**Kick-off: line marking robot**

Road-marking contractors still set out car parks and roads with string and chalk. They want a battery-driven mobile robot that follows a drawing by RTK satellite positioning and paints the guide marks a crew then works to. They run their own fleets and repair them in their own yards, so worn or knocked parts must come off with hand tools.

We plan 300 machines a year at a works cost of about €4,000.

**Work**
- Guide lines 5 to 15 mm wide, within 20 mm of the drawing, at up to 1 m/s. Tight curves and letters included.
- 8 kg of thin water-based paint on board, refilled on site without tools or spills.
- 2 m/s between jobs; 10 hours on a charge.
- Climbs a 20 degree loading ramp with full paint.
- Stops within 1 m from full speed when the stop button is pressed or power fails.

**Size**
- At most 750 mm long, 650 mm wide and 550 mm high, to stand under a van's shelf.
- At most 25 kg without paint.

**Abuse and weather**
- Kerb strikes at 3 g.
- 100 N from a hand against the satellite antenna, 150 N on the stop button.
- Dry-weather work outdoors, IP30, -10 to 60 °C.

**Must fit**
- The survey trade's 5/8-11 UNC antenna thread.
- 22.3 mm panel holes to IEC 60947-5-1 for the operator's controls.
- 24 V supply, charged by the fleets' 29.4 V, 5 A chargers.

We have a general machine builder's shop with machining, sheet work, welding and electronics assembly. Suppliers cover castings, forgings, extrusions, plastics, rubber, composites, gears, printing, heat treatment and coating.

---

**What the ramp and the kerb ask**

I take the full 25 kg for the machine, whose pieces already add up to 22 kg, and 8 kg for paint. On a 20 degree ramp, each of two driven wheels of 160 mm radius needs 33 × 9.81 × sin 20° × 0.16 / 2 = 8.9 N m. Pulling away at 1 m/s² brings this to 11.5 N m. A 3 g kerb strike is 33 × 9.81 × 3 = 971 N against the caster, which leads. I allow 300 N upward on one driven tyre.

**Three wheels, with the nozzle under the antenna**

Four wheels need suspension to keep all of them on rough tarmac, and steering that does not scrub. Two driven wheels and one swivelling caster always touch the ground and turn on the spot.

The nozzle hangs at the midpoint of the drive axle, so a turn on the spot does not move it. The antenna stands directly above. Its element is about 440 mm above the road, so one degree of tilt shifts the mark by 440 × sin 1° = 8 mm. A survey pole of 1.5 m would shift it 26 mm and spend the whole 20 mm. The short mast still needs an IMU to correct for the road's crossfall.

**Sinking the can**

The paint can, with its handle, is 273 mm tall. On the 315 mm deck it would reach 588 mm, over the limit. I sink it into a drained tray, which brings the handle to 475 mm. The 480 Wh battery lies across below the tray, just ahead of the tyres, and slides out through the right door.

**Fitting the drive into the wheel**

Motors inside the body would compete with battery and paint for room, so each wheel carries its own. A 76 × 18 mm motor driving directly would need an air-gap shear of 13 / (2 × π/4 × 0.076² × 0.018) = 80 kPa for 13 N m. That is too much for a small motor cooled through its drum. A 4:1 planetary stage beside it (18, 27 and 72 teeth, module 1.25) brings this to 20 kPa. Rated torque is 13 N m against the 11.5 N m needed.

The planet carrier is fixed to the shaft. At the 30 N m peak it holds 37.5 N m, and its key presses on the bore with 37.5 / 0.00675 / (1.5 × 16) = 230 MPa. That leaves 6061 little margin, so the carrier is 7075-T6. Sun and ring are heat-treated 42CrMo4; the planets are case-hardened 16MnCr5.

The fixed shaft is 42CrMo4. A 300 N kick acts 98 mm outside its clamp, and the section there, 14 mm across flats with a 9 mm bore, sees 29.4 N m / 375 mm³ = 78 MPa. The leads leave through that bore.

At 600 wheels a year, a sand-casting pattern costs far less than a die. The wheels are A356, turned at the seats. Solid rubber tyres cannot puncture.

**A caster that meets the kerb first**

The strike arrives 58 mm above ground; the swivel bearings sit at 146 and 191 mm. The lower one takes 971 × 133 / 45 = 2.9 kN, against a static rating of 3.25 kN. At 35 mm apart it would take 3.4 kN, so a 35 mm rib parts them. The crown's 17 mm journal bends at 971 × 88 / 482 = 177 MPa, below the 240 MPa yield of 6061-T6 for one strike. Its sharp shoulder needs a radius, and a fatigue sum for repeated ones.

The fork has 3 mm steel legs welded to a 5 mm top. A 4 mm aluminium plate on the nose rails, with two more rails under it, spreads the load.

**A shell that can be replaced by the panel**

A moulded shell would look smoother, but its large tools would fall on 300 machines a year. I choose 1.5 mm 5052 sheet, laser cut, folded and powder coated, over a welded frame of 20 × 20 × 2 mm 6063 tube. Cheeks, front, doors and rear unscrew separately, so a knock costs one panel. The hood is one folded piece with its two rear corners welded.

Some pieces do earn a mould. The antenna housing must pass radio waves, so bowl and dome are injection moulded in ASA, in small tools. The can is rotationally moulded HDPE, which makes a hollow handle without a core.

**Putting down 5 mL a metre**

The widest line takes about 5 mL a metre, or 300 mL a minute at 1 m/s. Two bought peristaltic pumps of 150 mL a minute supply it, and paint touches only their hose. A normally shut solenoid valve sits in a stainless block directly above the nozzle, so little paint is left to drip.

A self-sealing coupling lets the full can lift out. A pressure switch stops the pumps at 1.5 bar if the nozzle clogs. Filter and most hose joints stand behind a splash wall, reached through a rear hatch with two thumb screws.

**Stopping without a brake**

A friction brake in each hub would take width and need adjusting. Instead, a relay for each motor shorts its phases when it loses power. The stop button drops both relays, the drive contactor, pumps and valve; the computer stays on.

**Leads, assembly and repair**

Motor and encoder leads run from the shafts along the upper rails to the driver in the nose. The antenna lead runs down inside the mast. Drive power has a 30 A fuse, the electronics 5 A and the charge lead 7.5 A.

The frame is welded first, and the axle dowel holes are then reamed for both wheels in one jig. Caster, paint unit, hubs, electrics, tray, hood and panels follow, then battery, doors and can. Each hub is built on the bench and held by four screws from below.

**Check against the brief**

- **Accuracy, 20 mm; line width:** to be tested at 1 m/s, on tight curves and letters too. The can's handle rises about 11 degrees above the antenna element's horizon, ahead of it, and may hide low satellites; if so, the mast must grow by 33 mm.
- **Paint, 8 kg:** met with 7.5 L of paint at 1.07 kg/L or denser. Cap and coupling open without tools. Spill-free refilling is to be tested.
- **Speed, 2 m/s:** not shown. 720 degrees a second at 160 mm radius gives 2.01 m/s, which 1 mm of tyre wear takes below 2. The drive must turn faster, also on a low battery.
- **Ten hours:** missed. 480 Wh / 48 W gives exactly 10, which is still to be tested, and an ageing battery will fall short. To give ten hours when faded to 80%, it must start at 480 / 0.8 = 600 Wh, and more for the holding brakes below. Between tyre, front post and tray it can grow only in length, and whether that holds enough cells has to be worked out.
- **Ramp:** torque met, 13 against 11.5 N m at the 25 kg limit. Grip and nose lift on the ramp are to be tested. The empty robot is estimated to rear at 20 N m on both wheels together, far below peak, so the driver takes the torque off when the IMU sees the nose lift.
- **Stop within 1 m:** missed on a slope. On the level it is to be tested; I estimate 0.6 m. Without power the robot creeps on a slope, so it must be parked across it. On a ramp that endangers anyone below: each hub needs a spring-applied holding brake, released by power, for at least 33 × 9.81 × sin 20° × 0.16 / 2 = 8.9 N m at the 25 kg limit, and width to house it. The model that follows has neither these brakes nor the larger battery; both must be in before release.
- **Size:** met. It is 651 mm long with the caster swung forward, 559 mm over the hub caps and 475 mm high, against 750, 650 and 550 mm.
- **Mass, 25 kg:** to be weighed. The pieces add up to 22.3 kg, which is the rating. The larger battery and the brakes add to that, so the ramp and the kerb are reckoned at 25 kg.
- **Kerb, antenna and button loads:** to be tested as assemblies. The mast's stud sees about 77 MPa from the hand.
- **IP30 and temperature:** to be tested. The bay's drain slots are 2.2 mm wide, below the 2.5 mm probe.
- **Antenna thread, panel holes, supply and charger:** met, with 5/8-11 UNC on the mast, 22.3 mm holes, a 24 V battery and a 29.4 V, 5 A charge socket.
- **Hand-tool repair:** met for panels, battery and complete hubs. One screw of each door and four on each side of the hood sit behind the wheels and are reached between the spokes. The hub caps are pressed in, so gear repair is bench work. With the six cover screws out, drum, tyre and cap draw off the shaft together and bare the planets. The caster wheel comes off with one bolt. Changing a worn tyre, stretched over its rim, with hand tools has to be tried; failing that, the rim must split.
- **Works cost, €4,000:** not costed; purchases and shop hours must be added up before release. Folded panels, sand-cast wheels and bought pumps serve it; the geared hubs work against it.

design.py (build123d, millimetres) builds the pieces and their assembly, and ends with product, the parts list, where each made piece names the folder of its shop programs. Its other words: bodies: what moves as one, the first standing still; joins: how the copies of a body hold; joints: a tree, each at 0 in the pose drawn; stops: copies that meet at the end of a range; couples: gears, screws, belts and cables; rolls: how it runs on the floor; cables: drawn only; order: each copy with the way it comes from, and how far; show: about six seconds of the product at work; along: threaded on before the wire is fixed; carries: the load of its use; yearly: how many are made in a year; spec: the ratings, loads, sizes and flows of such a product; drives: what moves each axis; tools: tool points with their payload; fills: oil, gas, sand, potting or vacuum in a vessel, not drawn; tolerances: datums, sizes and fits that matter, by piece. Part 1 of 4:

FILE: design.py
"""Three-wheeled RTK line marking robot. It drives toward -y; +x is its left; the origin lies under the drive axle."""

import functools
import math

from build123d import *


# ---- axes
TRACK, WHEELBASE = 465, 400
TYRE_R, TYRE_W = 160, 44
CASTER_R, TRAIL = 58, 33
SIDES, HANDS = (-1, 1), ("right", "left")

# ---- shell
SKIN, SEAM, WELDED_SEAM = 1.5, 0.4, 0.15  # each edge stands back from its seam by so much
HALF, NOSE_HALF, INSET = 155, 122, 5
REAR, SHOULDER, NOSE = 98, -268, -448
BELLY, CHIN, CREASE, BAND_TOP, EAVE, DECK = 111, 144, 241, 259, 298, 315
DECK_HALF, DECK_REAR = 133, 82
NOSE_EAVE, BROW_Y, BROW_Z = 274, -422, 294
DOOR_Y, AXLE_SLOT = -81, 19
SLOT_TAB, SLOT_TAB_TOP, SHAFT_HOLE = 40, 178, 20  # tabs of the floor that shut the axle slots from inside
HATCH, HATCH_Z, HATCH_LAP, HATCH_SCREW_X = (200, 80), 180, (18, 10), 109  # to the filter and the pumps' tubes
TAB, EAVE_SCREW, NOSE_LIP = 15, 6, 16  # tabs of the nose top, behind cheeks and front, and the lip that stiffens its rear edge
M3_CLEAR, M4_CLEAR, M6_CLEAR, M8_CLEAR = 3.4, 4.5, 6.6, 8.4
COVER_HOLE, M4_HOLE, CROWN_HOLE = (9, 11), (9.2, 11), (13, 16)  # depths of thread and drill
CLINCH_HOLE, RIVET_NUT_D, STANDOFF_HOLE, GROMMET_HOLE = 5.4, 6, 4.2, 14

# ---- frame of square tube
TUBE, TUBE_WALL, TUBE_CORNER = 20, 2, 2
RAIL_X = HALF - SKIN - TUBE / 2
LOW_Z, HIGH_Z, NOSE_Z = BELLY + TUBE / 2, 232, CHIN + TUBE / 2
FRONT_POST_Y, REAR_POST_Y, FRONT_RAIL_Y = SHOULDER + TUBE / 2, REAR - SKIN - TUBE / 2, NOSE + SKIN + TUBE / 2
AXLE_TUBE_Y = 38
POST_L, NOSE_POST_L, NOSE_POST_X = HIGH_Z - TUBE / 2 - BELLY, 76, 104
HOOD_SCREW_Y = (66, -66)
LOW_DOOR_SCREW_Y, HIGH_DOOR_SCREW_Y, HANGER_SCREW_Y = -92, -244, (-115, -215)
CHEEK_SCREWS = (19, 159)  # along the cheek from the shoulder
CHIN_SCREW_X, BROW_SCREW_X, FRONT_SCREW_Z = 89, 98, 233
REAR_TAB_HALF, REAR_TAB_SCREW_X = 130, 90  # ties the hood to the rear panel
CHEEK_ANGLE = math.degrees(math.atan2(HALF - NOSE_HALF, SHOULDER - NOSE))
CASTER_RAIL_X = 35
FLOOR_T, NOSE_FLOOR_T, FLOOR_LAND, POST_GAP = 2, 4, 6, 2
FLOOR_Z, NOSE_FLOOR_Z = BELLY + TUBE + FLOOR_T, CHIN + TUBE + NOSE_FLOOR_T

# ---- well, can and cap
WELL_HALF, WELL_REAR, WELL_Z = 120, -82, 200
WELL_FLANGE, GASKET_W, NOSE_GASKET_H, FOAM_T, FOAM_GAP = 11, 8, 11, 3, 2  # the rim is sealed under the deck with closed-cell foam
WELL_TOP, WELL_FRONT = DECK - SKIN - FOAM_GAP, SHOULDER - SEAM + FOAM_GAP + SKIN
WELL_Y, HANGER_Y = (WELL_REAR + WELL_FRONT) / 2, sum(HANGER_SCREW_Y) / 2
HANGER_Z, HANGER_H, HANGER_T = HIGH_Z + TUBE / 2, 24, 3
DRAIN, DRAIN_D, DRAIN_L = (-36, -92), 8, 80  # under the can's round edge
CAN_W, CAN_D, CAN_H, CAN_R, CAN_WALL = 233, 172, 223, 18, 4  # holds 7.5 L
CAN_Z = WELL_Z + SKIN
NECK_X, NECK_D, NECK_H, CAN_BLEND = -67, 91, 253, 3
NECK_PITCH, NECK_TURNS, THREAD_DROP, THREAD_H, THREAD_PLAY = 6, 2, 21, 2.5, 0.5  # the flanks overlap by 2
THREAD_ANGLE, RIDGE_TIP, GROOVE_TIP, CAP_RELIEF = 60, 1, 1.6, 9
CAP_GASKET, CAP_SQUEEZE = (80, 97, 2), 0.4
HANDLE_X, HANDLE_LEAN, HANDLE_Z, HANDLE_BEND, HANDLE_W, HANDLE_T = (11, 96), 7, 261, 22, 28, 24
CAP_D, CAP_H, CAP_WALL, CAP_RIM_D, CAP_RIM_T, CAP_LOBES = 101, 29, 3, 111, 4, 14
OUTLET_Z, BREATHER_D = 190, 2  # in the back of the can and of its hollow handle
BREATHER = (sum(HANDLE_X) / 2, HANDLE_W / 2, HANDLE_Z)
STEM_D, STEM_BARB, STEM_TIGHT = 10, (9, 10.5, 4), 0.1  # the dip tube's seat on the can's coupling; tip, crest and length of its barb
HOSE_PORT = (40, -56)  # well to the side of the outlet, so that the hose has slack to uncouple

# ---- wheel and hub motor; z runs outward from the middle of the tyre
RIM_IN, RIM_BED, RIM_R, RIM_W, BED_W = 124, 130, 136, 42, 33
SPOKES, SPOKE_ROOT, SPOKE_TIP, SPOKE_T = 3, 46, 36, 15
DRUM_R, DRUM_IN, DRUM_OUT = 56, -30, 18
CONE_Z, FACE_Z, FACE_R, BUTTON_Z, BUTTON_R = 23, 43, 43, 47, 22
BOSS_Z, BOSS_R = -64, 25
SHAFT_D, SHAFT_END, FLATS, FLATS_END, SHAFT_BORE = 17, -140, 14, -98, 9
DRUM_BORE, RING_D, CAP_SEAT, COVER_BOLT_R, COVER_BOLTS, COVER_FLANGE = 96, 100, 102, 52, 6, 5
SEAL_Z, INNER_BEARING_Z, COLLAR_Z, STATOR_HUB_Z, ROTOR_Z, NECK_Z, CARRIER_Z, OUTER_BEARING_Z = -62, -55, -45, -33, -22, -7.5, 13, 35
LEAD_SLOT_Z, LEAD_SLOT_L, LEAD_SLOT_W = -39, 10, 6
STATOR_D, STATOR_BORE, STACK_Z, STACK_L, AIR_GAP, YOKE_BORE, YOKE_D = 76, 44, -31, 18, 0.5, 83, 88
MODULE, SUN_Z, PLANET_Z, RING_Z, PLANETS, GEAR_W, BACKLASH = 1.25, 18, 27, 72, 3, 12, 0.08  # 4 : 1 with the carrier held
ORBIT, RING_ADDENDUM, PIN_D = MODULE * (SUN_Z + PLANET_Z) / 2, 0.9, 8
SUN_STUB, SUN_STUB_L, SUN_BORE, PLANET_AT, PLANET_W, CARRIER_T = 19, 7, 14.2, 1, 10, 7
GREASE_ML = 8  # on the teeth in each hub
TOOTH_LEAD = 1  # chamfer on the ends of the teeth that meet first
ENCODER_RING, RING_RECESS, HEAD_D, HEAD_RECESS, HEAD_HOLE = (38, 49, 3), 1.5, 44, 1, (7, 8.5)  # each half of the encoder lies in a turned recess
HEAD_SCREW_R, HEAD_SCREW_ANGLES, READ_GAP = 16, (20, 160), 1  # uneven, so that the head fits one way only
KEY, KEY_DEPTH, STATOR_KEY, CARRIER_KEY = 4, 1.8, (-28, 8), (24, 20)  # DIN 6885 A; middle and length
O_RING_Z, O_RING_ROOT, O_RING_W, O_RING = -26.5, 93.6, 2, (93, 1.5)
TIGHT, PIN_TIGHT, DRUM_TIGHT, BOND, END_PLAY = 0.04, 0.03, 0.09, 0.04, 0.3  # interference of pressed seats; play of bonded seats, and end play of the hub
SNUG, SNUG_IN_PLASTIC, SNUG_IN_STEEL, TYRE_STRETCH = 0.02, 0.16, 0.01, 6  # interference of bearing seats and tyres
ROTOR_PLAY = 0.025  # the rotor's bearings slide on and are bonded, so that no press force passes their balls
BLOCK_L, BLOCK_W, CLAMP_L, CLAMP_T, CLAMP_CORNER, CLAMP_GAP = 54, 40, 54, 13, 4, 0.5  # axle clamp
BLOCK_SLOT, BLOCK_SEAT = SHAFT_D + 0.06, TYRE_R - FLATS / 2 - FLOOR_Z
BLOCK_H = BLOCK_SEAT + FLATS - CLAMP_GAP
BLOCK_X = TRACK / 2 + FLATS_END - BLOCK_W / 2
CLAMP_HOLES = [(x, y) for x in (-10, 10) for y in (-18, 18)]
DOWEL_HOLES, DOWEL_D, DOWEL_L, DOWEL_TIGHT, DOWEL_PLAY = [(0, -21), (0, 21)], 5, 16, 0.02, 0.03  # the frame's holes are reamed for both wheels in one jig, after welding
AXLE_PAD, AXLE_PAD_T = (55, 2 * AXLE_TUBE_Y - TUBE), 5  # takes the axle screws into the frame
BEARINGS = {"6003": (17, 22.8, 35, 10), "6001": (12, 17.1, 28, 8), "6902": (15, 19.2, 28, 7), "608": (8, 12.5, 22, 7)}  # bore, inner ring, outside, width; all sealed on both sides

# ---- caster
FORK_T, FORK_W, FORK_TOP, FORK_NOSE, FORK_HEEL, FORK_TOE, FORK_DROP, FORK_SKIRT = 3, 47, 125, 18, 10, 20, 12, 9
CROWN_D, CROWN_H, CROWN_BOLT_R = 38, 14, 13
FORK_PLATE_T = 5  # the legs are welded to it, since the brake cannot fold so deep a channel in 3 mm
HOUSING_D, HOUSING_RIB, HOUSING_FLANGE, HOUSING_BOLT_R, HOUSING_BOLTS = 42, 35, (62, 5), 27, 4  # the rib parts the bearings: 2.9 kN on the lower at a kerb, of its 3.25
SWIVEL_Z, SWIVEL_PITCH = FORK_TOP + CROWN_H + 2, BEARINGS["6003"][3] + HOUSING_RIB
SWIVEL_TOP = SWIVEL_Z + SWIVEL_PITCH + BEARINGS["6003"][3]
HOUSING_Z, HOUSING_H = SWIVEL_Z - 1, SWIVEL_TOP - SWIVEL_Z + 2
SWIVEL_SPACER_D, SWIVEL_SPACER_BORE = 22, 17.1
TREAD_W, TREAD_T, TREAD_RIB, CASTER_HUB_R = 28, 4, (8, 2), 33
SPACER_D, SPACER_BORE, SPACER_L = 12, 8.2, 9
COLLAR_OD, COLLAR_L = 20, 9

# ---- mast and antenna
MAST_D, MAST_BORE, MAST_FOOT_D, MAST_FOOT_H, ANTENNA_Z = 18, 7, 36, 10, 408
STUD_D, STUD_PITCH, STUD_L, STUD_RUN_OUT = 14, 1.5, 26, 3
UNC_D, UNC_PITCH, UNC_L, UNC_RELIEF = 15.875, 25.4 / 11, 13, (12.6, 4)  # 5/8-11 UNC survey thread
BOWL_R, BOWL_RIM_R, BOWL_H, BOWL_LIP, SHELL_WALL = 49, 64.3, 24, 33.1, 2.5
DOME_R, DOME_SKIRT, DOME_TOP_R, DOME_SHOULDER, DOME_H = 68, 35, 33, 54, 58
DOME_BOLT_R, DOME_SEAT, ELEMENT_BOLT_R, ELEMENT_Z = 56, 34, 40, 20  # inside the antenna
INSERT_D, INSERT_L = 21, 14
BOWL_LEDGE, SEAL_SEAT_R, DOME_RING = 28.3, 63.1, (125, 3)  # the O-ring lies on the ledge, between this seat and the dome's skirt
BRACE_L, BRACE_W, BRACE_H = 250, 44, 16  # under the deck
RADIO_Y, RADIO_D, RADIO_H = 46, 52, 38

# ---- on the nose
PUCK, PUCK_D, PUCK_H = (0, -319), 76, 14
SWITCH, SWITCH_D, SWITCH_H = (-77, -392), 29, 10
STOP = (77, -398)
PANEL_HOLE = 22.3  # IEC 60947-5-1
LAMP = (60, 197)  # along the right cheek, and its height

# ---- battery, electrics and paint circuit
BATTERY, BATTERY_Y, BATTERY_PLAY = (230, 80, 62), -205, 0.5  # 7 x 4 cells 21700; it slides out through the right door, ahead of the tyre
STRAP_X, STRAP_W, STRAP_FOOT = 65, 40, 15
STOP_W, STOP_H, STOP_SCREWS = 44, 18, (126, 12)
IMU, IMU_Y, IMU_SCREW_X = (40, 36, 14), -72, 26
DRIVER, DRIVER_Y, DRIVER_SCREWS = (130, 97, 31), -319, (71, 38)
FUSE, FUSE_CASE, FUSE_SCREW = (-104, -345), (26, 28, 22), 23
CONTACTOR, CONTACTOR_CASE, CONTACTOR_SCREW = (-76, -403), (28, 30, 34), 23
RELAY_X, RELAY_Y, RELAY_CASE, RELAY_SCREW = 77.5, -108, (36, 38, 44), 26
SHELF, SHELF_Y, PILLAR_L, PILLARS = (226, 104), -324, 45, (88, 46)
SHELF_Z = NOSE_FLOOR_Z + PILLAR_L
BOARD, BOARD_CORNER, BOARD_X, BOARD_HOLES, BOARD_T, BOARD_LIFT = (100, 80), 3, 56, (45, 35), 1.6, 8
COMPUTER, COMPUTER_X, COMPUTER_HOLES = (84, 70, 24), -56, (46, 28)
SOCKETS = {"battery": (-32, -33), "switch": (-17, -34), "contactor": (-6, -34), "lamp": (5, -34), "stop": (21, -34), "driver": (33, -34),
           "left pump": (44, 23), "right pump": (44, 11), "valve": (44, -1), "imu": (44, -17), "computer": (-44, 16), "relays": (29, 34), "pressure": (19, 34)}  # on the board
CHARGE = (-104, 262)
CHARGE_FUSE_Y, CHARGE_FUSE_CASE, CHARGE_FUSE_CAP = -105, (14, 30, 12), (18, 20)  # under the high rail, behind the right door and beside the battery's way out
DUCT_X, LOW_DUCT_X, SLACK_X, CLIP_Y, RISER_Y, LOOM_Z, LAMP_RISER = 134, 129, 141, -190, -385, 244, (-123, -331)  # where the harness runs
ENCODER_PLUG, ANTENNA_PLUG, ANTENNA_PLUG_L = (-110, 146), (-50, 285), 24  # y and z; x and z
PUMP_X, PUMP_Z, PUMP_PLATE_Y, PUMP_EARS, PUMP_BARBS, PUMP_FEET = 72, 180, 44, 24, 8, (58, 100)
SPLASH_HALF, SPLASH_TOP, SPLASH_WING = 110, 240, (88, 218)  # the pump bracket walls every hose joint off from the electrics
BAY_DRAINS, BAY_DRAIN_Y, BAY_DRAIN = (-72, -36, 0, 36, 72), 71, (28, 2.2)
PAINT_Y, FILTER_Z, LUG_X, FILTER_INLET_Z, PRESSURE_Z = 61, 204, 19, 230, 150
TEE_REACH, PUMP_REACH, BARB_L = 18, 28, 9
NOZZLE_BLOCK, NOZZLE_Z, VALVE_Z, SEAT_X, INLET_X = (34, 20, 36), 62, 15, 4, 7
CHAMBER_D, SEAT_D, SEAT_H, SEAT_BITE = 11, 3.6, 0.8, 0.2  # a raised seat, which the plunger's rubber tip bears on
BLOCK_SCREWS, HANG_SCREWS, VALVE_LEAD_X, VALVE_LIFT = [(-11, 9), (-11, 27)], (15, 22), 52, 1.5
BRACKET_T, GASKET_T = 3, 1

X, Y, Z = Vector(1, 0, 0), Vector(0, 1, 0), Vector(0, 0, 1)
UP, DOWN = (Align.CENTER, Align.CENTER, Align.MIN), (Align.CENTER, Align.CENTER, Align.MAX)


def at(origin, z=Z, x=None):
    """The place with its z along a direction."""
    return Location(Plane(origin=origin, x_dir=x, z_dir=z))


def around(radius, count, start=0):
    return [(radius * math.cos(a := math.radians(start + 360 * k / count)), radius * math.sin(a)) for k in range(count)]


def seat_for(bearing, grip=SNUG):
    return (BEARINGS[bearing][2] - grip) / 2


def corners(x, y):
    return [(i * x, j * y) for i in SIDES for j in SIDES]


def outline(points, plane=Plane.XZ):
    """A sketch through points. A third number rounds that corner, or chamfers it if it is negative."""
    with BuildSketch(plane) as sketch:
        with BuildLine():
            Polyline([p[:2] for p in points], close=True)
        make_face()
        for u, v, size in (p for p in points if len(p) > 2):
            corner = sketch.vertices().sort_by_distance((u, v, 0))[0]
            fillet(corner, size) if size > 0 else chamfer(corner, -size)
    return sketch.sketch


def turned(*points):
    with BuildPart() as part:
        revolve(outline(points), Axis.Z)
    return part.part


def groove(root, z, width):
    revolve(outline([(root, z), (root + 20, z), (root + 20, z + width), (root, z + width)]), Axis.Z, mode=Mode.SUBTRACT)


def tapped(d, pitch, thread, drilled):
    Hole(d / 2, thread)
    Hole((d - pitch) / 2, drilled)


def teeth(count, tip, root, thicker, plane):
    """A sketch of 20 degree involute teeth with one centred on +x. tip and root are in modules from the pitch circle."""
    pitch = MODULE * count / 2
    base, top, foot = pitch * math.cos(math.radians(20)), pitch + tip * MODULE, pitch - root * MODULE
    involute = lambda r: math.tan(a := math.acos(min(base / r, 1))) - a
    half = lambda r: (math.pi * MODULE / 2 + thicker) / 2 / pitch + involute(pitch) - involute(r)
    spot = lambda r, a: (r * math.cos(a), r * math.sin(a))
    low, step = max(base, foot), 2 * math.pi / count
    flank = (low, (low + top) / 2, top)
    with BuildSketch(plane) as sketch:
        with BuildLine():
            for a in (k * step for k in range(count)):
                for side in SIDES:
                    ThreePointArc(*[spot(r, a + side * half(r)) for r in flank])
                    if low > foot:
                        Line(spot(foot, a + side * half(low)), spot(low, a + side * half(low)))
                Line(spot(top, a - half(top)), spot(top, a + half(top)))
                Line(spot(foot, a + half(low)), spot(foot, a + step - half(low)))
        make_face()
    return sketch.sketch


# ---- folded sheet: a facet is its outer plane and the planes that bound it, each a bend, a seam, a butt or a plain cut
def face(point, normal):
    return Plane(origin=point, z_dir=normal)


def bend(plane):
    return plane, "bend"


def seam(plane):
    return plane, "seam"


def butt(plane):  # a corner of one piece, TIG welded and ground flush; the weld is not drawn
    return plane, "butt"


def cut(axis, value):
    return face(axis * value, axis), "cut"


def meet(lines):
    return [((c * e - b * f) / (a * e - b * d), (a * f - c * d) / (a * e - b * d)) for (a, b, c), (d, e, f) in zip(lines[-1:] + lines[:-1], lines)]


def folded(t, facets, corner=0):
    """Sheet t thick behind the facets, bent on an inner radius of t, with square-cut edges."""
    hinges = []
    with BuildPart() as sheet:
        for plane, edges in facets:
            lines = [(q.z_dir.dot(plane.x_dir), q.z_dir.dot(plane.y_dir), q.z_dir.dot(q.origin - plane.origin)) for q, _ in edges]
            sharp = meet(lines)
            runs = list(zip(sharp, sharp[1:] + sharp[:1]))
            hand = math.copysign(1, sum(a[0] * b[1] - b[0] * a[1] for a, b in runs))
            trimmed, convex = [], []
            for (a, b), (q, kind), line in zip(runs, edges, lines):
                inward = Vector(a[1] - b[1], b[0] - a[0]).normalized() * hand
                convex.append(inward.dot(Vector(line[:2])) < 0)
                lean = math.tan(math.radians(plane.z_dir.get_angle(q.z_dir)) / 2)
                back = {"bend": t * (1 + convex[-1]) * lean, "seam": t * convex[-1] * lean + SEAM, "butt": t * convex[-1] * lean + WELDED_SEAM, "cut": 0}[kind]
                trimmed.append((inward.X, inward.Y, inward.dot(Vector(a)) + back))
            points = meet(trimmed)
            free = [corner and edges[k][1] == edges[k - 1][1] == "cut" for k in range(len(edges))]
            extrude(outline([(*p, corner) if f else p for p, f in zip(points, free)], plane), t, dir=-plane.z_dir)
            ends = [plane.from_local_coords(p) for p in points]
            for k, (q, kind) in enumerate(edges):
                if kind == "bend":  # where two bends meet, each stops short by half the thickness: the corner's relief
                    after = (k + 1) % len(edges)
                    relief = (ends[after] - ends[k]).normalized() * t / 2
                    hinges.append((plane, q, ends[k] + relief * (edges[k - 1][1] == "bend"), ends[after] - relief * (edges[after][1] == "bend"), convex[k]))
        for k, (plane, other, a, b, outward) in enumerate(hinges):
            for _, _, c, d, _ in (h for h in hinges[k + 1:] if h[0] is other and h[1] is plane):
                along, n = plane.z_dir.cross(other.z_dir).normalized(), plane.z_dir
                spans = [sorted((p - a).dot(along) for p in pair) for pair in ((a, b), (c, d))]
                start, end = max(s[0] for s in spans), min(s[1] for s in spans)
                strip = outline([(start, 0), (end, 0), (end, -t), (start, -t)], Plane(origin=a, x_dir=along, z_dir=along.cross(n)))
                revolve(strip, Axis(a + n * (-2 * t if outward else t), along), n.get_angle(other.z_dir))
    return sheet.part


def strip(t, width, points, corner=3):
    """Sheet bent along y to the line of points (x, z); the metal lies to the right of the line."""
    spots = [Vector(x, 0, z) for x, z in points]
    ways = [(b - a).normalized() for a, b in zip(spots, spots[1:])]
    planes = [face(p, way.cross(Y)) for p, way in zip(spots, ways)]
    ends = [(face(spots[0], ways[0]), "cut"), *map(bend, planes), (face(spots[-1], ways[-1]), "cut")]
    return folded(t, [(p, [ends[k], cut(Y, width / 2), ends[k + 2], cut(Y, -width / 2)]) for k, p in enumerate(planes)], corner)


def pierce(places, d, depth=4):
    """Holes of one size through the sheet under each place."""
    with Locations(*places):
        Cylinder(d / 2, 2 * depth, mode=Mode.SUBTRACT)


def wall(point, out):
    """The lower wall, the leaning band and the upper wall on one side of the shell."""
    point, out = Vector(point), Vector(out)
    return face(point, out), face(point + Z * CREASE, out * (BAND_TOP - CREASE) + Z * INSET), face(point - out * INSET, out)


CHEEK_OUT = {s: Vector(s, 0, 0).rotate(Axis.Z, -s * CHEEK_ANGLE) for s in SIDES}
CHEEK_WAY = {s: Vector(0, -1, 0).rotate(Axis.Z, -s * CHEEK_ANGLE) for s in SIDES}
SIDE = {s: wall((s * HALF, 0, 0), X * s) for s in SIDES}
CHEEK = {s: wall((s * HALF, SHOULDER, 0), CHEEK_OUT[s]) for s in SIDES}
FRONT, BACK, TOP = wall((0, NOSE, 0), -Y), face(Y * REAR, Y), face(Z * DECK, Z)
SIDE_BEVEL = {s: face((s * DECK_HALF, 0, DECK), (s * (DECK - EAVE), 0, HALF - INSET - DECK_HALF)) for s in SIDES}
BACK_BEVEL = face((0, DECK_REAR, DECK), (0, DECK - EAVE, REAR - DECK_REAR))
SLOPE = face((0, SHOULDER, DECK), (0, BROW_Z - DECK, SHOULDER - BROW_Y))
BROW = face((0, BROW_Y, BROW_Z), (0, NOSE_EAVE - BROW_Z, BROW_Y - NOSE - INSET))


def on_cheek(s, along, z, inset=0):
    return Vector(s * HALF, SHOULDER, z) + CHEEK_WAY[s] * along - CHEEK_OUT[s] * inset


def on_slope(x, y):
    return at((x, y, DECK + (y - SHOULDER) * (DECK - BROW_Z) / (SHOULDER - BROW_Y)), SLOPE.z_dir, X)


EAVE_START = INSET * math.tan(math.radians(CHEEK_ANGLE / 2))
EAVE_END = math.hypot(HALF - NOSE_HALF, SHOULDER - NOSE) - INSET * math.tan(math.radians(45 - CHEEK_ANGLE / 2))


def cheek_eave(along):
    return EAVE + (NOSE_EAVE - EAVE) * (along - EAVE_START) / (EAVE_END - EAVE_START)


def cheek_bevel(s):
    a, b = (on_cheek(s, u, cheek_eave(u), INSET) for u in (EAVE_START, EAVE_END))
    return face(a, (Vector(s * DECK_HALF, SHOULDER, DECK) - a).cross(b - a) * s)


CHEEK_BEVEL = {s: cheek_bevel(s) for s in SIDES}

# ---- where the screws' heads bear, z outward
HOOD_SCREWS = [at((s * HALF, y, z), X * s) for s in SIDES for y in HOOD_SCREW_Y for z in (LOW_Z, HIGH_Z)]
DOOR_HOLES = [(LOW_DOOR_SCREW_Y, LOW_Z), (FRONT_POST_Y, LOW_Z), (HIGH_DOOR_SCREW_Y, HIGH_Z)]
DOOR_SCREWS = [at((s * HALF, y, z), X * s) for s in SIDES for y, z in DOOR_HOLES]
REAR_SCREWS = [at((s * RAIL_X, REAR, z), Y) for s in SIDES for z in (LOW_Z, BELLY + POST_L - TUBE / 2)]
REAR_HIGH = [at((s * REAR_TAB_SCREW_X, REAR, EAVE - EAVE_SCREW), Y) for s in SIDES]
CHEEK_LOW = {s: [at(on_cheek(s, u, NOSE_Z), CHEEK_OUT[s]) for u in CHEEK_SCREWS] for s in SIDES}
CHEEK_HIGH = {s: [at(on_cheek(s, u, cheek_eave(u) - EAVE_SCREW, INSET), CHEEK_OUT[s]) for u in CHEEK_SCREWS] for s in SIDES}
FRONT_LOW = [at((s * x, NOSE, z), -Y) for s in SIDES for x, z in ((CHIN_SCREW_X, NOSE_Z), (NOSE_POST_X, FRONT_SCREW_Z))]
FRONT_HIGH = [at((s * BROW_SCREW_X, NOSE + INSET, NOSE_EAVE - EAVE_SCREW), -Y) for s in SIDES]
TAB_SCREWS = [*CHEEK_HIGH[-1], *CHEEK_HIGH[1], *FRONT_HIGH]
HANGER_SCREWS = [Pos(s * RAIL_X, y, HANGER_Z + HANGER_T) for s in SIDES for y in HANGER_SCREW_Y]
HATCH_SCREWS = [at((s * HATCH_SCREW_X, REAR + SKIN, HATCH_Z), Y) for s in SIDES]
RIVET_NUTS = [p * Pos(0, 0, -SKIN) for p in (*HOOD_SCREWS, *DOOR_SCREWS, *REAR_SCREWS, *CHEEK_LOW[-1], *CHEEK_LOW[1], *FRONT_LOW)] + [p * Pos(0, 0, -HANGER_T) for p in HANGER_SCREWS]
LAMP_AT = at(on_cheek(-1, *LAMP), CHEEK_OUT[-1])
STOP_HOLES = [(x, BATTERY_Y + y) for x, y in corners(*STOP_SCREWS)]
RELAY_HOLES = [(x + k * RELAY_SCREW, RELAY_Y) for x in (-RELAY_X, RELAY_X) for k in SIDES]
IMU_HOLES = [(s * IMU_SCREW_X, IMU_Y) for s in SIDES]
PUMP_FOOT_HOLES = [(s * PUMP_FEET[1], PUMP_FEET[0]) for s in SIDES]
HANG_HOLES = [(s * HANG_SCREWS[0], HANG_SCREWS[1]) for s in SIDES]
FLOOR_PORTS = [(INLET_X, 0), (VALVE_LEAD_X, 0)]
AXLE_BOLTS = [(s * (BLOCK_X + x), y) for s in SIDES for x, y in CLAMP_HOLES]
AXLE_DOWELS = [(s * (BLOCK_X + x), y) for s in SIDES for x, y in DOWEL_HOLES]
DRIVER_HOLES = [(x, DRIVER_Y + y) for x, y in corners(*DRIVER_SCREWS)]
FUSE_HOLES = [(FUSE[0], FUSE[1] + s * FUSE_SCREW) for s in SIDES]
CONTACTOR_HOLES = [(CONTACTOR[0] + s * CONTACTOR_SCREW, CONTACTOR[1]) for s in SIDES]
PILLAR_HOLES = [(x, SHELF_Y + y) for x, y in corners(*PILLARS)]
SWIVEL_HOLES = [(x, y - WHEELBASE) for x, y in around(HOUSING_BOLT_R, HOUSING_BOLTS, 45)]
STANDOFFS = [(BOARD_X + x, y) for x, y in corners(*BOARD_HOLES)] + [(COMPUTER_X + x, y) for x, y in corners(*COMPUTER_HOLES)]
PUMP_PLATE_HOLES = [(s * PUMP_X, PUMP_Z + k * PUMP_EARS) for s in SIDES for k in SIDES] + [(s * LUG_X, z) for z in (FILTER_Z, PRESSURE_Z) for s in SIDES]
HEAD_HOLES = [around(HEAD_SCREW_R, 1, angle)[0] for angle in HEAD_SCREW_ANGLES]


# ======== shell
def make_hood():
    tab = BACK.offset(-SKIN)
    facets = [(TOP, [bend(SIDE_BEVEL[1]), seam(SLOPE), bend(SIDE_BEVEL[-1]), bend(BACK_BEVEL)]),
              (BACK_BEVEL, [bend(TOP), butt(SIDE_BEVEL[1]), bend(tab), butt(SIDE_BEVEL[-1])]),
              (tab, [bend(BACK_BEVEL), cut(X, REAR_TAB_HALF), cut(Z, EAVE - TAB), cut(X, -REAR_TAB_HALF)])]
    for s in SIDES:
        low, band, up = SIDE[s]
        facets += [(SIDE_BEVEL[s], [bend(TOP), seam(CHEEK_BEVEL[s]), bend(up), butt(BACK_BEVEL)]),
                   (up, [bend(SIDE_BEVEL[s]), seam(CHEEK[s][2]), bend(band), seam(BACK)]),
                   (band, [bend(up), seam(CHEEK[s][1]), bend(low), seam(BACK)]),
                   (low, [bend(band), cut(Y, DOOR_Y), cut(Z, BELLY), seam(BACK)])]
    with BuildPart() as hood:
        add(folded(SKIN, facets))
        with BuildSketch(Plane.XY.offset(DECK)):
            with Locations((0, WELL_REAR)):
                RectangleRounded(2 * WELL_HALF, WELL_REAR - NOSE, 2, align=(Align.CENTER, Align.MAX))
            with Locations((0, 0), (0, RADIO_Y)):
                Circle(STUD_D / 2 + 0.25)
            with Locations(HOSE_PORT):
                Circle(GROMMET_HOLE / 2)
        extrude(amount=-SKIN, mode=Mode.SUBTRACT)
        with BuildSketch(Plane.YZ):
            with Locations((0, BELLY)):
                SlotCenterToCenter(2 * (TYRE_R - BELLY), AXLE_SLOT, rotation=90)
        extrude(amount=HALF, both=True, mode=Mode.SUBTRACT)
        pierce(HOOD_SCREWS, M4_CLEAR)
        pierce(REAR_HIGH, CLINCH_HOLE, 3.5)
    return hood.part


def make_nose_top():
    front_tab, lip = FRONT[2].offset(-SKIN), face(Y * (SHOULDER - SEAM), Y)
    facets = [(SLOPE, [bend(lip), bend(CHEEK_BEVEL[1]), bend(BROW), bend(CHEEK_BEVEL[-1])]),
              (lip, [bend(SLOPE), cut(X, DECK_HALF - 4), cut(Z, DECK - NOSE_LIP), cut(X, 4 - DECK_HALF)]),
              (BROW, [bend(SLOPE), butt(CHEEK_BEVEL[1]), bend(front_tab), butt(CHEEK_BEVEL[-1])]),
              (front_tab, [bend(BROW), cut(X, BROW_SCREW_X + 12), cut(Z, NOSE_EAVE - TAB), cut(X, -BROW_SCREW_X - 12)])]
    for s in SIDES:
        tab, bevel = CHEEK[s][2].offset(-SKIN), CHEEK_BEVEL[s]
        along = tab.z_dir.cross(bevel.z_dir)
        ends = [(face(on_cheek(s, u, cheek_eave(u)), along), "cut") for u in (CHEEK_SCREWS[0] - 11, CHEEK_SCREWS[1] + 11)]
        facets += [(bevel, [bend(SLOPE), seam(SIDE_BEVEL[s]), bend(tab), butt(BROW)]),
                   (tab, [bend(bevel), ends[0], (face(bevel.origin - Z * (TAB + SKIN), bevel.z_dir), "cut"), ends[1]])]
    with BuildPart() as top:
        add(folded(SKIN, facets, 2))
        pierce(TAB_SCREWS, CLINCH_HOLE, 3.5)
        pierce([on_slope(*SWITCH), on_slope(*STOP)], PANEL_HOLE)
        pierce([on_slope(*PUCK)], STUD_D + 0.5)
    return top.part


def cheek(s):
    low, band, up = CHEEK[s]
    with BuildPart() as panel:
        add(folded(SKIN, [(low, [bend(band), seam(FRONT[0]), cut(Z, CHIN), seam(SIDE[s][0])]),
                          (band, [bend(low), seam(FRONT[1]), bend(up), seam(SIDE[s][1])]),
                          (up, [bend(band), seam(FRONT[2]), (CHEEK_BEVEL[s], "cut"), seam(SIDE[s][2])])]))
        pierce(CHEEK_LOW[s] + CHEEK_HIGH[s], M4_CLEAR)
    return panel.part


def make_right_cheek():
    with BuildPart() as panel:
        add(cheek(-1))
        pierce([LAMP_AT], 3.1)
    return panel.part


def make_left_cheek():
    with BuildPart() as panel:
        add(mirror(cheek(-1), Plane.YZ, mode=Mode.PRIVATE))
    return panel.part


def make_front_panel():
    low, band, up = FRONT
    with BuildPart() as panel:
        add(folded(SKIN, [(low, [bend(band), seam(CHEEK[1][0]), cut(Z, CHIN), seam(CHEEK[-1][0])]),
                          (band, [bend(low), seam(CHEEK[1][1]), bend(up), seam(CHEEK[-1][1])]),
                          (up, [bend(band), seam(CHEEK[1][2]), cut(Z, NOSE_EAVE), seam(CHEEK[-1][2])])]))
        pierce(FRONT_LOW + FRONT_HIGH, M4_CLEAR)
    return panel.part


def make_rear_panel():
    with BuildPart() as panel:
        add(folded(SKIN, [(BACK, [cut(Z, BELLY), *map(seam, SIDE[1]), cut(Z, EAVE), *map(seam, SIDE[-1][::-1])])]))
        pierce(REAR_SCREWS + REAR_HIGH, M4_CLEAR)
        pierce([at((CHARGE[0], REAR, CHARGE[1]), Y)], STUD_D + 0.5)
        pierce(HATCH_SCREWS, CLINCH_HOLE)
        with BuildSketch(Plane.XZ.offset(-REAR)):
            with Locations((0, HATCH_Z)):
                RectangleRounded(*HATCH, 6)
        extrude(amount=SKIN, mode=Mode.SUBTRACT)
    return panel.part


def make_hatch():
    with BuildPart() as hatch:
        with BuildSketch():
            RectangleRounded(*(size + 2 * lap for size, lap in zip(HATCH, HATCH_LAP)), 8)
        extrude(amount=SKIN)
        pierce([Pos(s * HATCH_SCREW_X, 0) for s in SIDES], M4_CLEAR + 0.5)
    return hatch.part


def make_door():
    front, back, top = SHOULDER + SEAM, DOOR_Y - 2 * SEAM, CREASE - SEAM
    with BuildPart() as door:
        extrude(outline([(front, BELLY), (back, BELLY), (back, top), (front, top)], Plane.YZ), SKIN / 2, both=True)
        pierce([at((0, y, z), X) for y, z in DOOR_HOLES], M4_CLEAR)
    return door.part


# ======== frame; each tube lies along x, with its outer wall toward +y
LOW_RAIL_L, HIGH_RAIL_L, CROSS_L = REAR_POST_Y - FRONT_POST_Y - TUBE, REAR_POST_Y - FRONT_POST_Y + TUBE, 2 * RAIL_X - TUBE
RAIL_MID = (REAR_POST_Y + FRONT_POST_Y) / 2
NOSE_RAIL_START = (SKIN + TUBE / 2) * math.tan(math.radians(CHEEK_ANGLE))
NOSE_RAIL_L = (SHOULDER - NOSE - SKIN) / math.cos(math.radians(CHEEK_ANGLE))
FRONT_RAIL_L = 2 * (HALF - (SKIN + TUBE) / math.cos(math.radians(CHEEK_ANGLE)) - (SHOULDER - FRONT_RAIL_Y) * math.tan(math.radians(CHEEK_ANGLE)))
TUBES = {  # length, mitres, holes in the outer wall, holes right through from above
    "low rail": (LOW_RAIL_L, (0, 0), [y - RAIL_MID for y in (*HOOD_SCREW_Y, LOW_DOOR_SCREW_Y)], []),
    "high rail": (HIGH_RAIL_L, (0, 0), [y - RAIL_MID for y in (*HOOD_SCREW_Y, HIGH_DOOR_SCREW_Y)], [y - RAIL_MID for y in HANGER_SCREW_Y]),
    "post": (POST_L, (0, 0), [s * (POST_L - TUBE) / 2 for s in SIDES], []),
    "cross tube": (CROSS_L, (0, 0), [0], []),  # its hole vents the welded tube
    "nose rail": (NOSE_RAIL_L, (-CHEEK_ANGLE, -CHEEK_ANGLE), [u - NOSE_RAIL_START - NOSE_RAIL_L / 2 for u in CHEEK_SCREWS], []),
    "front rail": (FRONT_RAIL_L, (CHEEK_ANGLE, -CHEEK_ANGLE), [s * CHIN_SCREW_X for s in SIDES], []),
    "caster rail": (SHOULDER - FRONT_RAIL_Y - TUBE / 2, (0, 0), [0], []),  # vented likewise
    "nose post": (NOSE_POST_L, (0, 0), [FRONT_SCREW_Z - CHIN - TUBE - NOSE_POST_L / 2], [])}


def tube(name):
    length, mitres, side_holes, top_holes = TUBES[name]
    with BuildPart() as bar:
        with BuildSketch(Plane.YZ):
            RectangleRounded(TUBE, TUBE, TUBE_CORNER)
            Rectangle(TUBE - 2 * TUBE_WALL, TUBE - 2 * TUBE_WALL, mode=Mode.SUBTRACT)
        extrude(amount=length / 2 + TUBE, both=True)
        for s, mitre in zip(SIDES, mitres):
            split(bisect_by=face(X * s * length / 2, X.rotate(Axis.Z, -mitre) * -s))
        pierce([at((x, TUBE / 2, 0), Y) for x in side_holes], RIVET_NUT_D)
        if top_holes:
            pierce([Pos(x, 0, 0) for x in top_holes], RIVET_NUT_D, TUBE)
    return bar.part


def make_low_rail():
    return tube("low rail")


def make_high_rail():
    return tube("high rail")


def make_post():
    return tube("post")


def make_cross_tube():
    return tube("cross tube")


def make_nose_rail():
    return tube("nose rail")


def make_front_rail():
    return tube("front rail")


def make_caster_rail():
    return tube("caster rail")


def make_nose_post():
    return tube("nose post")


def floor_sheet():
    half, neck = RAIL_X + TUBE / 2 - FLOOR_LAND, CROSS_L / 2 - POST_GAP
    rear_notch, front_notch = REAR_POST_Y - TUBE / 2 - 3, FRONT_POST_Y + TUBE / 2 + 3
    under, step = face(Z * (FLOOR_Z - FLOOR_T), -Z), face(Y * SHOULDER, -Y)
    tabs, (ahead, behind) = {s: face(X * s * (HALF - SKIN - 0.5), X * s) for s in SIDES}, (cut(Y, s * SLOT_TAB / 2) for s in SIDES)
    flank = lambda s: [cut(X, s * neck), cut(Y, front_notch), cut(X, s * half), ahead, bend(tabs[s]), behind, cut(X, s * half), cut(Y, rear_notch), cut(X, s * neck)]
    with BuildPart() as floor:
        add(folded(FLOOR_T, [(under, [bend(step), *flank(1), cut(Y, REAR - SKIN - FLOOR_LAND), *flank(-1)[::-1]]),
                             (step, [bend(under), cut(X, neck), cut(Z, CHIN + TUBE), cut(X, -neck)]),
                             *[(tab, [bend(under), ahead, cut(Z, SLOT_TAB_TOP), behind]) for tab in tabs.values()]], 1))
        for holes, d in ((AXLE_BOLTS, M6_CLEAR), (STOP_HOLES, M4_CLEAR), (RELAY_HOLES + IMU_HOLES + PUMP_FOOT_HOLES + HANG_HOLES, CLINCH_HOLE), (FLOOR_PORTS + [DRAIN], GROMMET_HOLE)):
            pierce([Pos(*p, FLOOR_Z) for p in holes], d)
        pierce([at((s * (HALF - SKIN), 0, TYRE_R), X) for s in SIDES], SHAFT_HOLE)
        with BuildSketch(Plane.XY.offset(FLOOR_Z)):
            with Locations(*[(x, BAY_DRAIN_Y) for x in BAY_DRAINS]):
                SlotOverall(*BAY_DRAIN)
        extrude(amount=-FLOOR_T, mode=Mode.SUBTRACT)
    return floor.part


def make_floor():
    with BuildPart() as floor:
        add(floor_sheet())
        pierce([Pos(*p, FLOOR_Z) for p in AXLE_DOWELS], DOWEL_D + DOWEL_PLAY)
    return floor.part


def axle_pad_plate():  # its origin lies under the axle block, its +x edge at the rail
    with BuildPart() as pad:
        with BuildSketch():
            with Locations((CROSS_L / 2 - BLOCK_X, 0)):
                RectangleRounded(*AXLE_PAD, 2, align=(Align.MAX, Align.CENTER))
            with Locations(*CLAMP_HOLES):
                Circle(M6_CLEAR / 2, mode=Mode.SUBTRACT)
        extrude(amount=AXLE_PAD_T)
    return pad.part


def make_axle_pad():
    with BuildPart() as pad:
        add(axle_pad_plate())
        pierce([Pos(*p) for p in DOWEL_HOLES], DOWEL_D + DOWEL_PLAY, AXLE_PAD_T)
    return pad.part


def make_caster_plate():
    edge = lambda y: HALF - SKIN - FLOOR_LAND - (SHOULDER - y) * math.tan(math.radians(CHEEK_ANGLE))
    back, neck, notch_x, notch_y, front = SHOULDER + FLOOR_T, CROSS_L / 2 - POST_GAP, NOSE_POST_X - TUBE / 2 - 4, FRONT_RAIL_Y + TUBE / 2 + POST_GAP, NOSE + SKIN + FLOOR_LAND
    half = [(neck, back), (neck, SHOULDER - POST_GAP, 2), (edge(SHOULDER - POST_GAP), SHOULDER - POST_GAP, 2), (edge(notch_y), notch_y, 2), (notch_x, notch_y, 2), (notch_x, front, 2)]
    with BuildPart() as plate:
        extrude(outline(half + [(-p[0], *p[1:]) for p in half[::-1]], Plane.XY), NOSE_FLOOR_T, dir=Z)
        for holes, d in ((SWIVEL_HOLES + DRIVER_HOLES + FUSE_HOLES + CONTACTOR_HOLES + PILLAR_HOLES, CLINCH_HOLE), ([(0, -WHEELBASE)], HOUSING_D + 0.4)):
            pierce([Pos(*p) for p in holes], d)
    return plate.part


def make_well():  # a welded tray; the deck drips into it, and it drains to the ground
    under, rim = face(Z * WELL_Z, -Z), face(Z * (WELL_TOP - SKIN), -Z)
    walls = [face(X * (WELL_HALF + SKIN), X), face(Y * (WELL_REAR + SKIN), Y), face(X * (-WELL_HALF - SKIN), -X), face(Y * (WELL_FRONT - SKIN), -Y)]
    flanges = [Plane(rim.origin, z_dir=rim.z_dir) for _ in walls[:3]]
    mitre = lambda s, side: (face((s * (WELL_HALF + side * WELDED_SEAM), WELL_REAR - side * WELDED_SEAM, 0), (s, -1, 0)), "cut")
    ends = [(cut(Y, WELL_FRONT), mitre(1, 1)), (mitre(1, -1), mitre(-1, -1)), (mitre(-1, 1), cut(Y, WELL_FRONT))]
    tops = [*map(bend, flanges), cut(Z, WELL_TOP)]
    with BuildPart() as well:
        add(folded(SKIN, [(under, [bend(w) for w in walls])] +
                   [(w, [bend(under), butt(walls[k - 1]), tops[k], butt(walls[k - 3])]) for k, w in enumerate(walls)] +
                   [(flange, [bend(w), first, (w.offset(WELL_FLANGE - SKIN), "cut"), last]) for flange, w, (first, last) in zip(flanges, walls, ends)]))
        pierce([Pos(*DRAIN, WELL_Z)], DRAIN_D + 0.2)
    return well.part


def make_well_gasket():  # on the well's flanges, squeezed by a third under the deck
    outer, back = WELL_HALF + WELL_FLANGE, WELL_REAR + WELL_FLANGE
    half = [(outer, back, 2), (outer, SHOULDER), (outer - GASKET_W, SHOULDER), (outer - GASKET_W, back - GASKET_W, 2)]
    with BuildPart() as gasket:
        extrude(outline(half + [(-p[0], *p[1:]) for p in half[::-1]], Plane.XY), FOAM_T, dir=Z)
    return gasket.part


def make_nose_gasket():  # between the well's front wall and the lip of the nose top
    with BuildPart() as gasket:
        with BuildSketch():
            RectangleRounded(2 * WELL_HALF, NOSE_GASKET_H, 1)
        extrude(amount=FOAM_T)
    return gasket.part


def make_well_hanger():
    reach, pitch = RAIL_X - WELL_HALF - SKIN, HANGER_SCREW_Y[0] - HANGER_SCREW_Y[1]
    with BuildPart() as hanger:
        add(strip(HANGER_T, pitch + 24, [(reach + 7, 0), (0, 0), (0, HANGER_H)]))
        pierce([Pos(reach, s * pitch / 2) for s in SIDES], M4_CLEAR + 1.5)
    return hanger.part


def make_battery_stop():  # about the battery's end; it is screwed from under the floor
    reach = STOP_SCREWS[0] - BATTERY[0] / 2 - BATTERY_PLAY
    with BuildPart() as stop:
        add(strip(SKIN, STOP_W, [(reach + 9, 0), (0, 0), (0, STOP_H)]))
        pierce([Pos(reach, s * STOP_SCREWS[1]) for s in SIDES], CLINCH_HOLE)
    return stop.part


def make_battery_strap():  # the battery slides through two of them
    half, top = BATTERY[1] / 2 + BATTERY_PLAY + SKIN, BATTERY[2] + FOAM_GAP + SKIN
    toe = half + STRAP_FOOT
    with BuildPart() as strap:
        add(strip(SKIN, STRAP_W, [(-toe, SKIN), (-half, SKIN), (-half, top), (half, top), (half, SKIN), (toe, SKIN)]))
    return strap.part


def make_battery_pad():  # foam, squeezed by a third under the strap
    with BuildPart() as pad:
        with BuildSketch():
            RectangleRounded(STRAP_W - 4, BATTERY[1] - 10, 4)
        extrude(amount=FOAM_T)
    return pad.part


def make_shelf():
    with BuildPart() as shelf:
        with BuildSketch():
            RectangleRounded(SHELF[0], SHELF[1] + 2, 5)
        extrude(amount=SKIN)
        pierce([Pos(*p) for p in corners(*PILLARS)], M4_CLEAR)
        pierce([Pos(*p) for p in STANDOFFS], STANDOFF_HOLE)
    return shelf.part


def make_deck_brace():
    with BuildPart() as brace:
        add(strip(FLOOR_T, BRACE_L, [(-BRACE_W / 2, -BRACE_H), (-BRACE_W / 2, 0), (BRACE_W / 2, 0), (BRACE_W / 2, -BRACE_H)]))
        pierce([Pos(0, 0)], STUD_D + 0.5)
    return brace.part


def make_pump_bracket():  # also the splash wall: the motors stand on its dry side
    under, plate = face(Z * FLOOR_Z, -Z), face(Y * PUMP_PLATE_Y, -Y)
    wings = [face(X * s * SPLASH_HALF, X * s) for s in SIDES]
    with BuildPart() as bracket:
        add(folded(SKIN, [(under, [bend(plate), butt(wings[1]), cut(Y, PUMP_FEET[0] + 8), butt(wings[0])]),
                          (plate, [bend(under), bend(wings[1]), cut(Z, SPLASH_TOP), bend(wings[0])]),
                          *[(wing, [bend(plate), cut(Z, SPLASH_WING[1]), cut(Y, SPLASH_WING[0]), cut(Z, FLOOR_Z + 2 * SKIN)]) for wing in wings]], 3))
        pierce([Pos(*p, FLOOR_Z) for p in PUMP_FOOT_HOLES], M4_CLEAR)
        for holes, d in ((PUMP_PLATE_HOLES, CLINCH_HOLE), ([(s * PUMP_X, PUMP_Z) for s in SIDES], 30), ([(0, PUMP_Z - PUMP_BARBS)], GROMMET_HOLE), ([(0, PRESSURE_Z)], 11)):
            pierce([at((x, PUMP_PLATE_Y, z), Y) for x, z in holes], d)
    return bracket.part


def make_nozzle_bracket():
    half, back = NOZZLE_BLOCK[0] / 2 + 5, NOZZLE_BLOCK[1] / 2
    top, plate = face(Z * (FLOOR_Z - FLOOR_T), Z), face(Y * back, -Y)
    with BuildPart() as bracket:
        add(folded(BRACKET_T, [(top, [bend(plate), cut(X, half), cut(Y, AXLE_TUBE_Y - TUBE / 2 - 0.5), cut(X, -half)]),
                               (plate, [bend(top), cut(X, half), cut(Z, NOZZLE_Z), cut(X, -half)])], 2))
        pierce([Pos(*p, FLOOR_Z - FLOOR_T) for p in HANG_HOLES], M4_CLEAR)
        with BuildSketch(Plane.XZ.offset(-back)):
            with Locations(*[(x, NOZZLE_Z + z + 2) for x, z in BLOCK_SCREWS]):
                SlotCenterToCenter(8, M4_CLEAR, rotation=90)  # sets the nozzle's height
        extrude(amount=-BRACKET_T, mode=Mode.SUBTRACT)
    return bracket.part


def make_nozzle_block():  # the paint comes down into the valve's chamber, through the seat and down to the nozzle
    length, width, height = NOZZLE_BLOCK
    with BuildPart() as block:
        Box(length, width, height, align=UP)
        for place, steps in nozzle_block_holes():
            for d, depth in steps:
                with Locations(place):
                    Cylinder(d / 2, depth, align=DOWN, mode=Mode.SUBTRACT)
        add(at((SEAT_X, 0, VALVE_Z), X) * sleeve(SEAT_D, CHAMBER_D, -SEAT_H, 0), mode=Mode.SUBTRACT)
    return block.part


def nozzle_block_holes():
    """Each mouth, with its diameters and depths: the thread first."""
    length, width, height = NOZZLE_BLOCK
    return [(at((length / 2, 0, VALVE_Z), X), [(12, 8.5), (CHAMBER_D, length / 2 - SEAT_X), (2, length / 2 + 1.5)]),
            (at((INLET_X, 0, height)), [(5, 7.5), (4.2, 9.5), (3, height - VALVE_Z - 3)]),
            (at((0, 0, 0), -Z), [(5, 7.5), (4.2, 9), (2, VALVE_Z + 1.5)]),
            *[(at((x, width / 2, z), Y), [(4, 8.2), (3.3, 10.5)]) for x, z in BLOCK_SCREWS]]


def make_axle_block():  # the shaft lies along x on its lower flat
    with BuildPart() as block:
        Box(BLOCK_W, BLOCK_L, BLOCK_H, align=UP)
        with Locations((0, 0, BLOCK_SEAT)):
            Box(BLOCK_W, BLOCK_SLOT, FLATS, align=UP, mode=Mode.SUBTRACT)
        with Locations(*[(*p, BLOCK_H) for p in CLAMP_HOLES]):
            Hole(M6_CLEAR / 2)
        with Locations(*[(*p, BLOCK_H) for p in DOWEL_HOLES]):
            Hole((DOWEL_D - DOWEL_TIGHT) / 2)
    return block.part


def make_axle_clamp():
    with BuildPart() as clamp:
        with BuildSketch():
            RectangleRounded(BLOCK_W, CLAMP_L, CLAMP_CORNER)
        extrude(amount=CLAMP_T)
        with Locations(*[(*p, CLAMP_T) for p in CLAMP_HOLES]):
            Hole(3)  # M6
    return clamp.part


# ======== drive wheel and hub motor
def wheel_casting(stock=0):
    """Drum, spokes and rim, with stock on what is turned."""
    half, draft = RIM_W / 2, 0.6
    bore, outer = DRUM_BORE / 2 - stock, RIM_R + stock
    lean = draft * bool(stock)
    with BuildPart() as casting:
        revolve(outline([(bore, DRUM_IN - stock), (DRUM_R, DRUM_IN - stock), (DRUM_R + draft, 0), (DRUM_R, DRUM_OUT + stock), (bore, DRUM_OUT + stock), (bore - lean, 0)]), Axis.Z)
        revolve(outline([(RIM_IN + draft, -half, 4), (outer, -half), (outer + lean, 0), (outer, half), (RIM_IN + draft, half, 4), (RIM_IN, 0)]), Axis.Z)
        root, tip = DRUM_R - 7, RIM_IN + 1
        for k in range(SPOKES):
            spoke = outline([(root, -SPOKE_ROOT / 2), (tip, -SPOKE_TIP / 2), (tip, SPOKE_TIP / 2), (root, SPOKE_ROOT / 2)], Plane.XY.rotated((0, 0, 360 * k / SPOKES)))
            extrude(spoke, SPOKE_T / 2, both=True, taper=2)
        flats = casting.edges().filter_by(GeomType.CIRCLE).filter_by(lambda e: abs(abs(e.center().Z) - SPOKE_T / 2) < 0.01 and e.length < 60)
        fillet(flats, 3)
    return casting.part


def wheel_bore():
    return [(DRUM_BORE / 2 + 0.5, DRUM_IN), (DRUM_BORE / 2, DRUM_IN + 1.5), (DRUM_BORE / 2, 0), (RING_D / 2, 0), (RING_D / 2, GEAR_W - 1),
            (CAP_SEAT / 2, GEAR_W), (CAP_SEAT / 2, DRUM_OUT - 0.5), (CAP_SEAT / 2 + 0.5, DRUM_OUT)]


def make_wheel():
    with BuildPart() as wheel:
        add(wheel_casting())
        groove(RIM_BED, -BED_W / 2, BED_W)
        revolve(outline([(0, DRUM_IN), *wheel_bore(), (0, DRUM_OUT)]), Axis.Z, mode=Mode.SUBTRACT)
        with Locations(*[at((*p, DRUM_IN), -Z) for p in around(COVER_BOLT_R, COVER_BOLTS)]):
            tapped(3, 0.5, *COVER_HOLE)
    return wheel.part

def make_tyre():  # solid, stretched on between the rim's flanges; its bore is drawn as moulded and its tread as fitted
    half, foot, bed, rim, waist = TYRE_W / 2, BED_W / 2, RIM_BED - TYRE_STRETCH / 2, RIM_R - 1, RIM_R + 3
    with BuildPart() as tyre:
        with BuildSketch(Plane.XZ):
            with BuildLine():
                Polyline((waist, half), (rim, RIM_W / 2), (rim, foot), (bed, foot), (bed, -foot), (rim, -foot), (rim, -RIM_W / 2), (waist, -half))
                ThreePointArc((waist, -half), (TYRE_R, 0), (waist, half))
            make_face()
        revolve(axis=Axis.Z)
    return tyre.part


def cap_profile():
    spigot, inner, seat = (CAP_SEAT + DRUM_TIGHT) / 2, RING_D / 2 - 3, seat_for("6001")
    mouth, floor = GEAR_W + END_PLAY, OUTER_BEARING_Z + BEARINGS["6001"][3]
    outside = [(spigot, mouth, -0.5), (spigot, DRUM_OUT), (DRUM_R, DRUM_OUT), (DRUM_R, CONE_Z), (FACE_R, FACE_Z), (BUTTON_R, FACE_Z), (BUTTON_R - 4, BUTTON_Z), (0, BUTTON_Z)]
    inside = [(inner, mouth), (inner, OUTER_BEARING_Z - 3), (inner - 3, OUTER_BEARING_Z + 2), (seat, OUTER_BEARING_Z + 2, -0.5), (seat, floor), (11, floor), (11, floor + 1), (0, floor + 1)]
    return outside, inside


def make_hub_cap():
    outside, inside = cap_profile()
    with BuildPart() as cap:
        revolve(outline(outside + inside[::-1]), Axis.Z)
    return cap.part


def cover_profile():
    spigot, flange, end, floor = DRUM_BORE / 2 - 0.02, DRUM_IN - COVER_FLANGE, DRUM_IN + 7, COLLAR_Z + 1
    seat, recess = seat_for("6003"), (ENCODER_RING[1] + BOND) / 2
    outside = [(BOSS_R, BOSS_Z, -1), (BOSS_R, floor - 3), (40, floor - 3), (48, flange), (DRUM_R, flange, -0.5), (DRUM_R, DRUM_IN), (spigot, DRUM_IN), (spigot, end, -0.5)]
    inside = [(10, BOSS_Z), (10, SEAL_Z), (15, SEAL_Z), (15, INNER_BEARING_Z, -0.5), (seat, INNER_BEARING_Z), (seat, floor, -0.5),
              (recess, floor), (recess, floor + RING_RECESS, -0.3), (37, floor + RING_RECESS), (45, flange + 1), (45, end)]
    return outside, inside


def make_hub_cover():
    outside, inside = cover_profile()
    with BuildPart() as cover:
        revolve(outline(outside + inside[::-1]), Axis.Z)
        groove(O_RING_ROOT / 2, O_RING_Z - O_RING_W / 2, O_RING_W)
        pierce([Pos(*p, DRUM_IN) for p in around(COVER_BOLT_R, COVER_BOLTS)], M3_CLEAR, COVER_FLANGE)
    return cover.part


def shaft_profile():
    r, rotor, tip = SHAFT_D / 2, (BEARINGS["6902"][0] - ROTOR_PLAY) / 2, OUTER_BEARING_Z + BEARINGS["6001"][3]
    return [(r, SHAFT_END, -1), (r, COLLAR_Z), (10.5, COLLAR_Z), (10.5, STATOR_HUB_Z), (r, STATOR_HUB_Z), (r, ROTOR_Z, -0.3), (rotor, ROTOR_Z), (rotor, NECK_Z, -0.3),
            (6.75, NECK_Z), (6.75, CARRIER_Z), (6, CARRIER_Z), (6, tip, -0.5)]


KEY_SEATS = [(*STATOR_KEY, SHAFT_D / 2 - 2.5), (*CARRIER_KEY, 6 - 2.5)]  # middle, length, floor
BORE_END = LEAD_SLOT_Z + 3


def make_shaft():
    profile = shaft_profile()
    with BuildPart() as shaft:
        revolve(outline([(SHAFT_BORE / 2, SHAFT_END), *profile, (0, profile[-1][1]), (0, BORE_END + 1.6), (SHAFT_BORE / 2, BORE_END)]), Axis.Z)
        with Locations(*[(0, s * (FLATS / 2 + 2), (SHAFT_END + FLATS_END) / 2) for s in SIDES]):
            Box(SHAFT_D, 4, FLATS_END - SHAFT_END, mode=Mode.SUBTRACT)
        with BuildSketch(Plane.XZ):
            with Locations((0, LEAD_SLOT_Z)):
                SlotOverall(LEAD_SLOT_L, LEAD_SLOT_W, rotation=90)
        extrude(amount=SHAFT_D, both=True, mode=Mode.SUBTRACT)
        for z, length, floor in KEY_SEATS:
            with BuildSketch(Plane.XZ.offset(-floor)):
                with Locations((0, z)):
                    SlotOverall(length, KEY, rotation=90)
            extrude(amount=-KEY, mode=Mode.SUBTRACT)
    return shaft.part


def keyway(bore):
    """DIN 6885 keyway toward +y."""
    with Locations((0, 0, 0)):
        Box(KEY, bore / 2 + KEY_DEPTH, 200, align=(Align.CENTER, Align.MIN, Align.CENTER), mode=Mode.SUBTRACT)


def stator_hub_profile():
    seat, bore, end = (STATOR_BORE - BOND) / 2, (SHAFT_D - TIGHT) / 2, STACK_Z + STACK_L
    recess, back = (HEAD_D + 2 * BOND) / 2, STATOR_HUB_Z - HEAD_RECESS
    return ([(seat + 2, back), (seat + 2, STACK_Z), (seat, STACK_Z), (seat, end, -0.5)],
            [(recess, back, -0.3), (recess, STATOR_HUB_Z), (bore, STATOR_HUB_Z, -0.5), (bore, ROTOR_Z - 1), (18.5, ROTOR_Z - 1), (18.5, end)])


def make_stator_hub():
    outside, inside = stator_hub_profile()
    with BuildPart() as hub:
        revolve(outline(outside + inside[::-1]), Axis.Z)
        keyway(SHAFT_D)
        with Locations(*[at((*p, STATOR_HUB_Z), -Z) for p in HEAD_HOLES]):
            tapped(3, 0.5, *HEAD_HOLE)
    return hub.part


YOKE_END = -4.5


def rotor_disc_profile():
    rim, seat, floor = (YOKE_BORE - BOND) / 2, seat_for("6902"), ROTOR_Z + 2 * BEARINGS["6902"][3]
    return ([(17, ROTOR_Z), (17, YOKE_END - 3), (rim, YOKE_END - 3, -0.5), (rim, YOKE_END), (YOKE_D / 2, YOKE_END), (YOKE_D / 2, YOKE_END + 1.5), (14, YOKE_END + 1.5), (14, 0)],
            [(seat, ROTOR_Z, -0.5), (seat, floor), (12, floor), (12, -SUN_STUB_L), (SUN_STUB / 2, -SUN_STUB_L), (SUN_STUB / 2, 0, -0.3)])


def make_rotor_disc():
    outside, inside = rotor_disc_profile()
    with BuildPart() as disc:
        revolve(outline(outside + inside[::-1]), Axis.Z)
    return disc.part


def tooth_lead(tip, z, inward, along):
    """Chamfers the teeth's tips, of that radius, at the end z; the ways point into the metal."""
    revolve(outline([(tip + inward * TOOTH_LEAD, z), (tip - inward, z), (tip - inward, z + along * (TOOTH_LEAD + 1))]), Axis.Z, mode=Mode.SUBTRACT)


def make_sun_gear():  # its stub is knurled
    with BuildPart() as sun:
        extrude(teeth(SUN_Z, 1, 1.25, -BACKLASH, Plane.XY), GEAR_W, dir=Z)
        revolve(outline([(0, 0), (0, -SUN_STUB_L), ((SUN_STUB + TIGHT) / 2, -SUN_STUB_L, -0.4), ((SUN_STUB + TIGHT) / 2, 0)]), Axis.Z)
        Cylinder(SUN_BORE / 2, 4 * GEAR_W, mode=Mode.SUBTRACT)
        tooth_lead(MODULE * (SUN_Z / 2 + 1), GEAR_W, -1, -1)
    return sun.part


def planet_bore(stock=0):
    seat, width = seat_for("608", SNUG_IN_STEEL) - stock, BEARINGS["608"][3]
    return [(seat + 0.4 + stock, 0), (seat, 0.4 + stock), (seat, width), (9.5, width), (9.5, PLANET_W)]


def make_planet_gear():
    with BuildPart() as planet:
        extrude(teeth(PLANET_Z, 1, 1.25, -BACKLASH, Plane.XY), PLANET_W, dir=Z)
        revolve(outline([(0, 0), *planet_bore(), (0, PLANET_W)]), Axis.Z, mode=Mode.SUBTRACT)
        tooth_lead(MODULE * (PLANET_Z / 2 + 1), 0, -1, 1)
    return planet.part


def ring_gaps():
    return teeth(RING_Z, 1.25, RING_ADDENDUM, BACKLASH, Plane.XY)
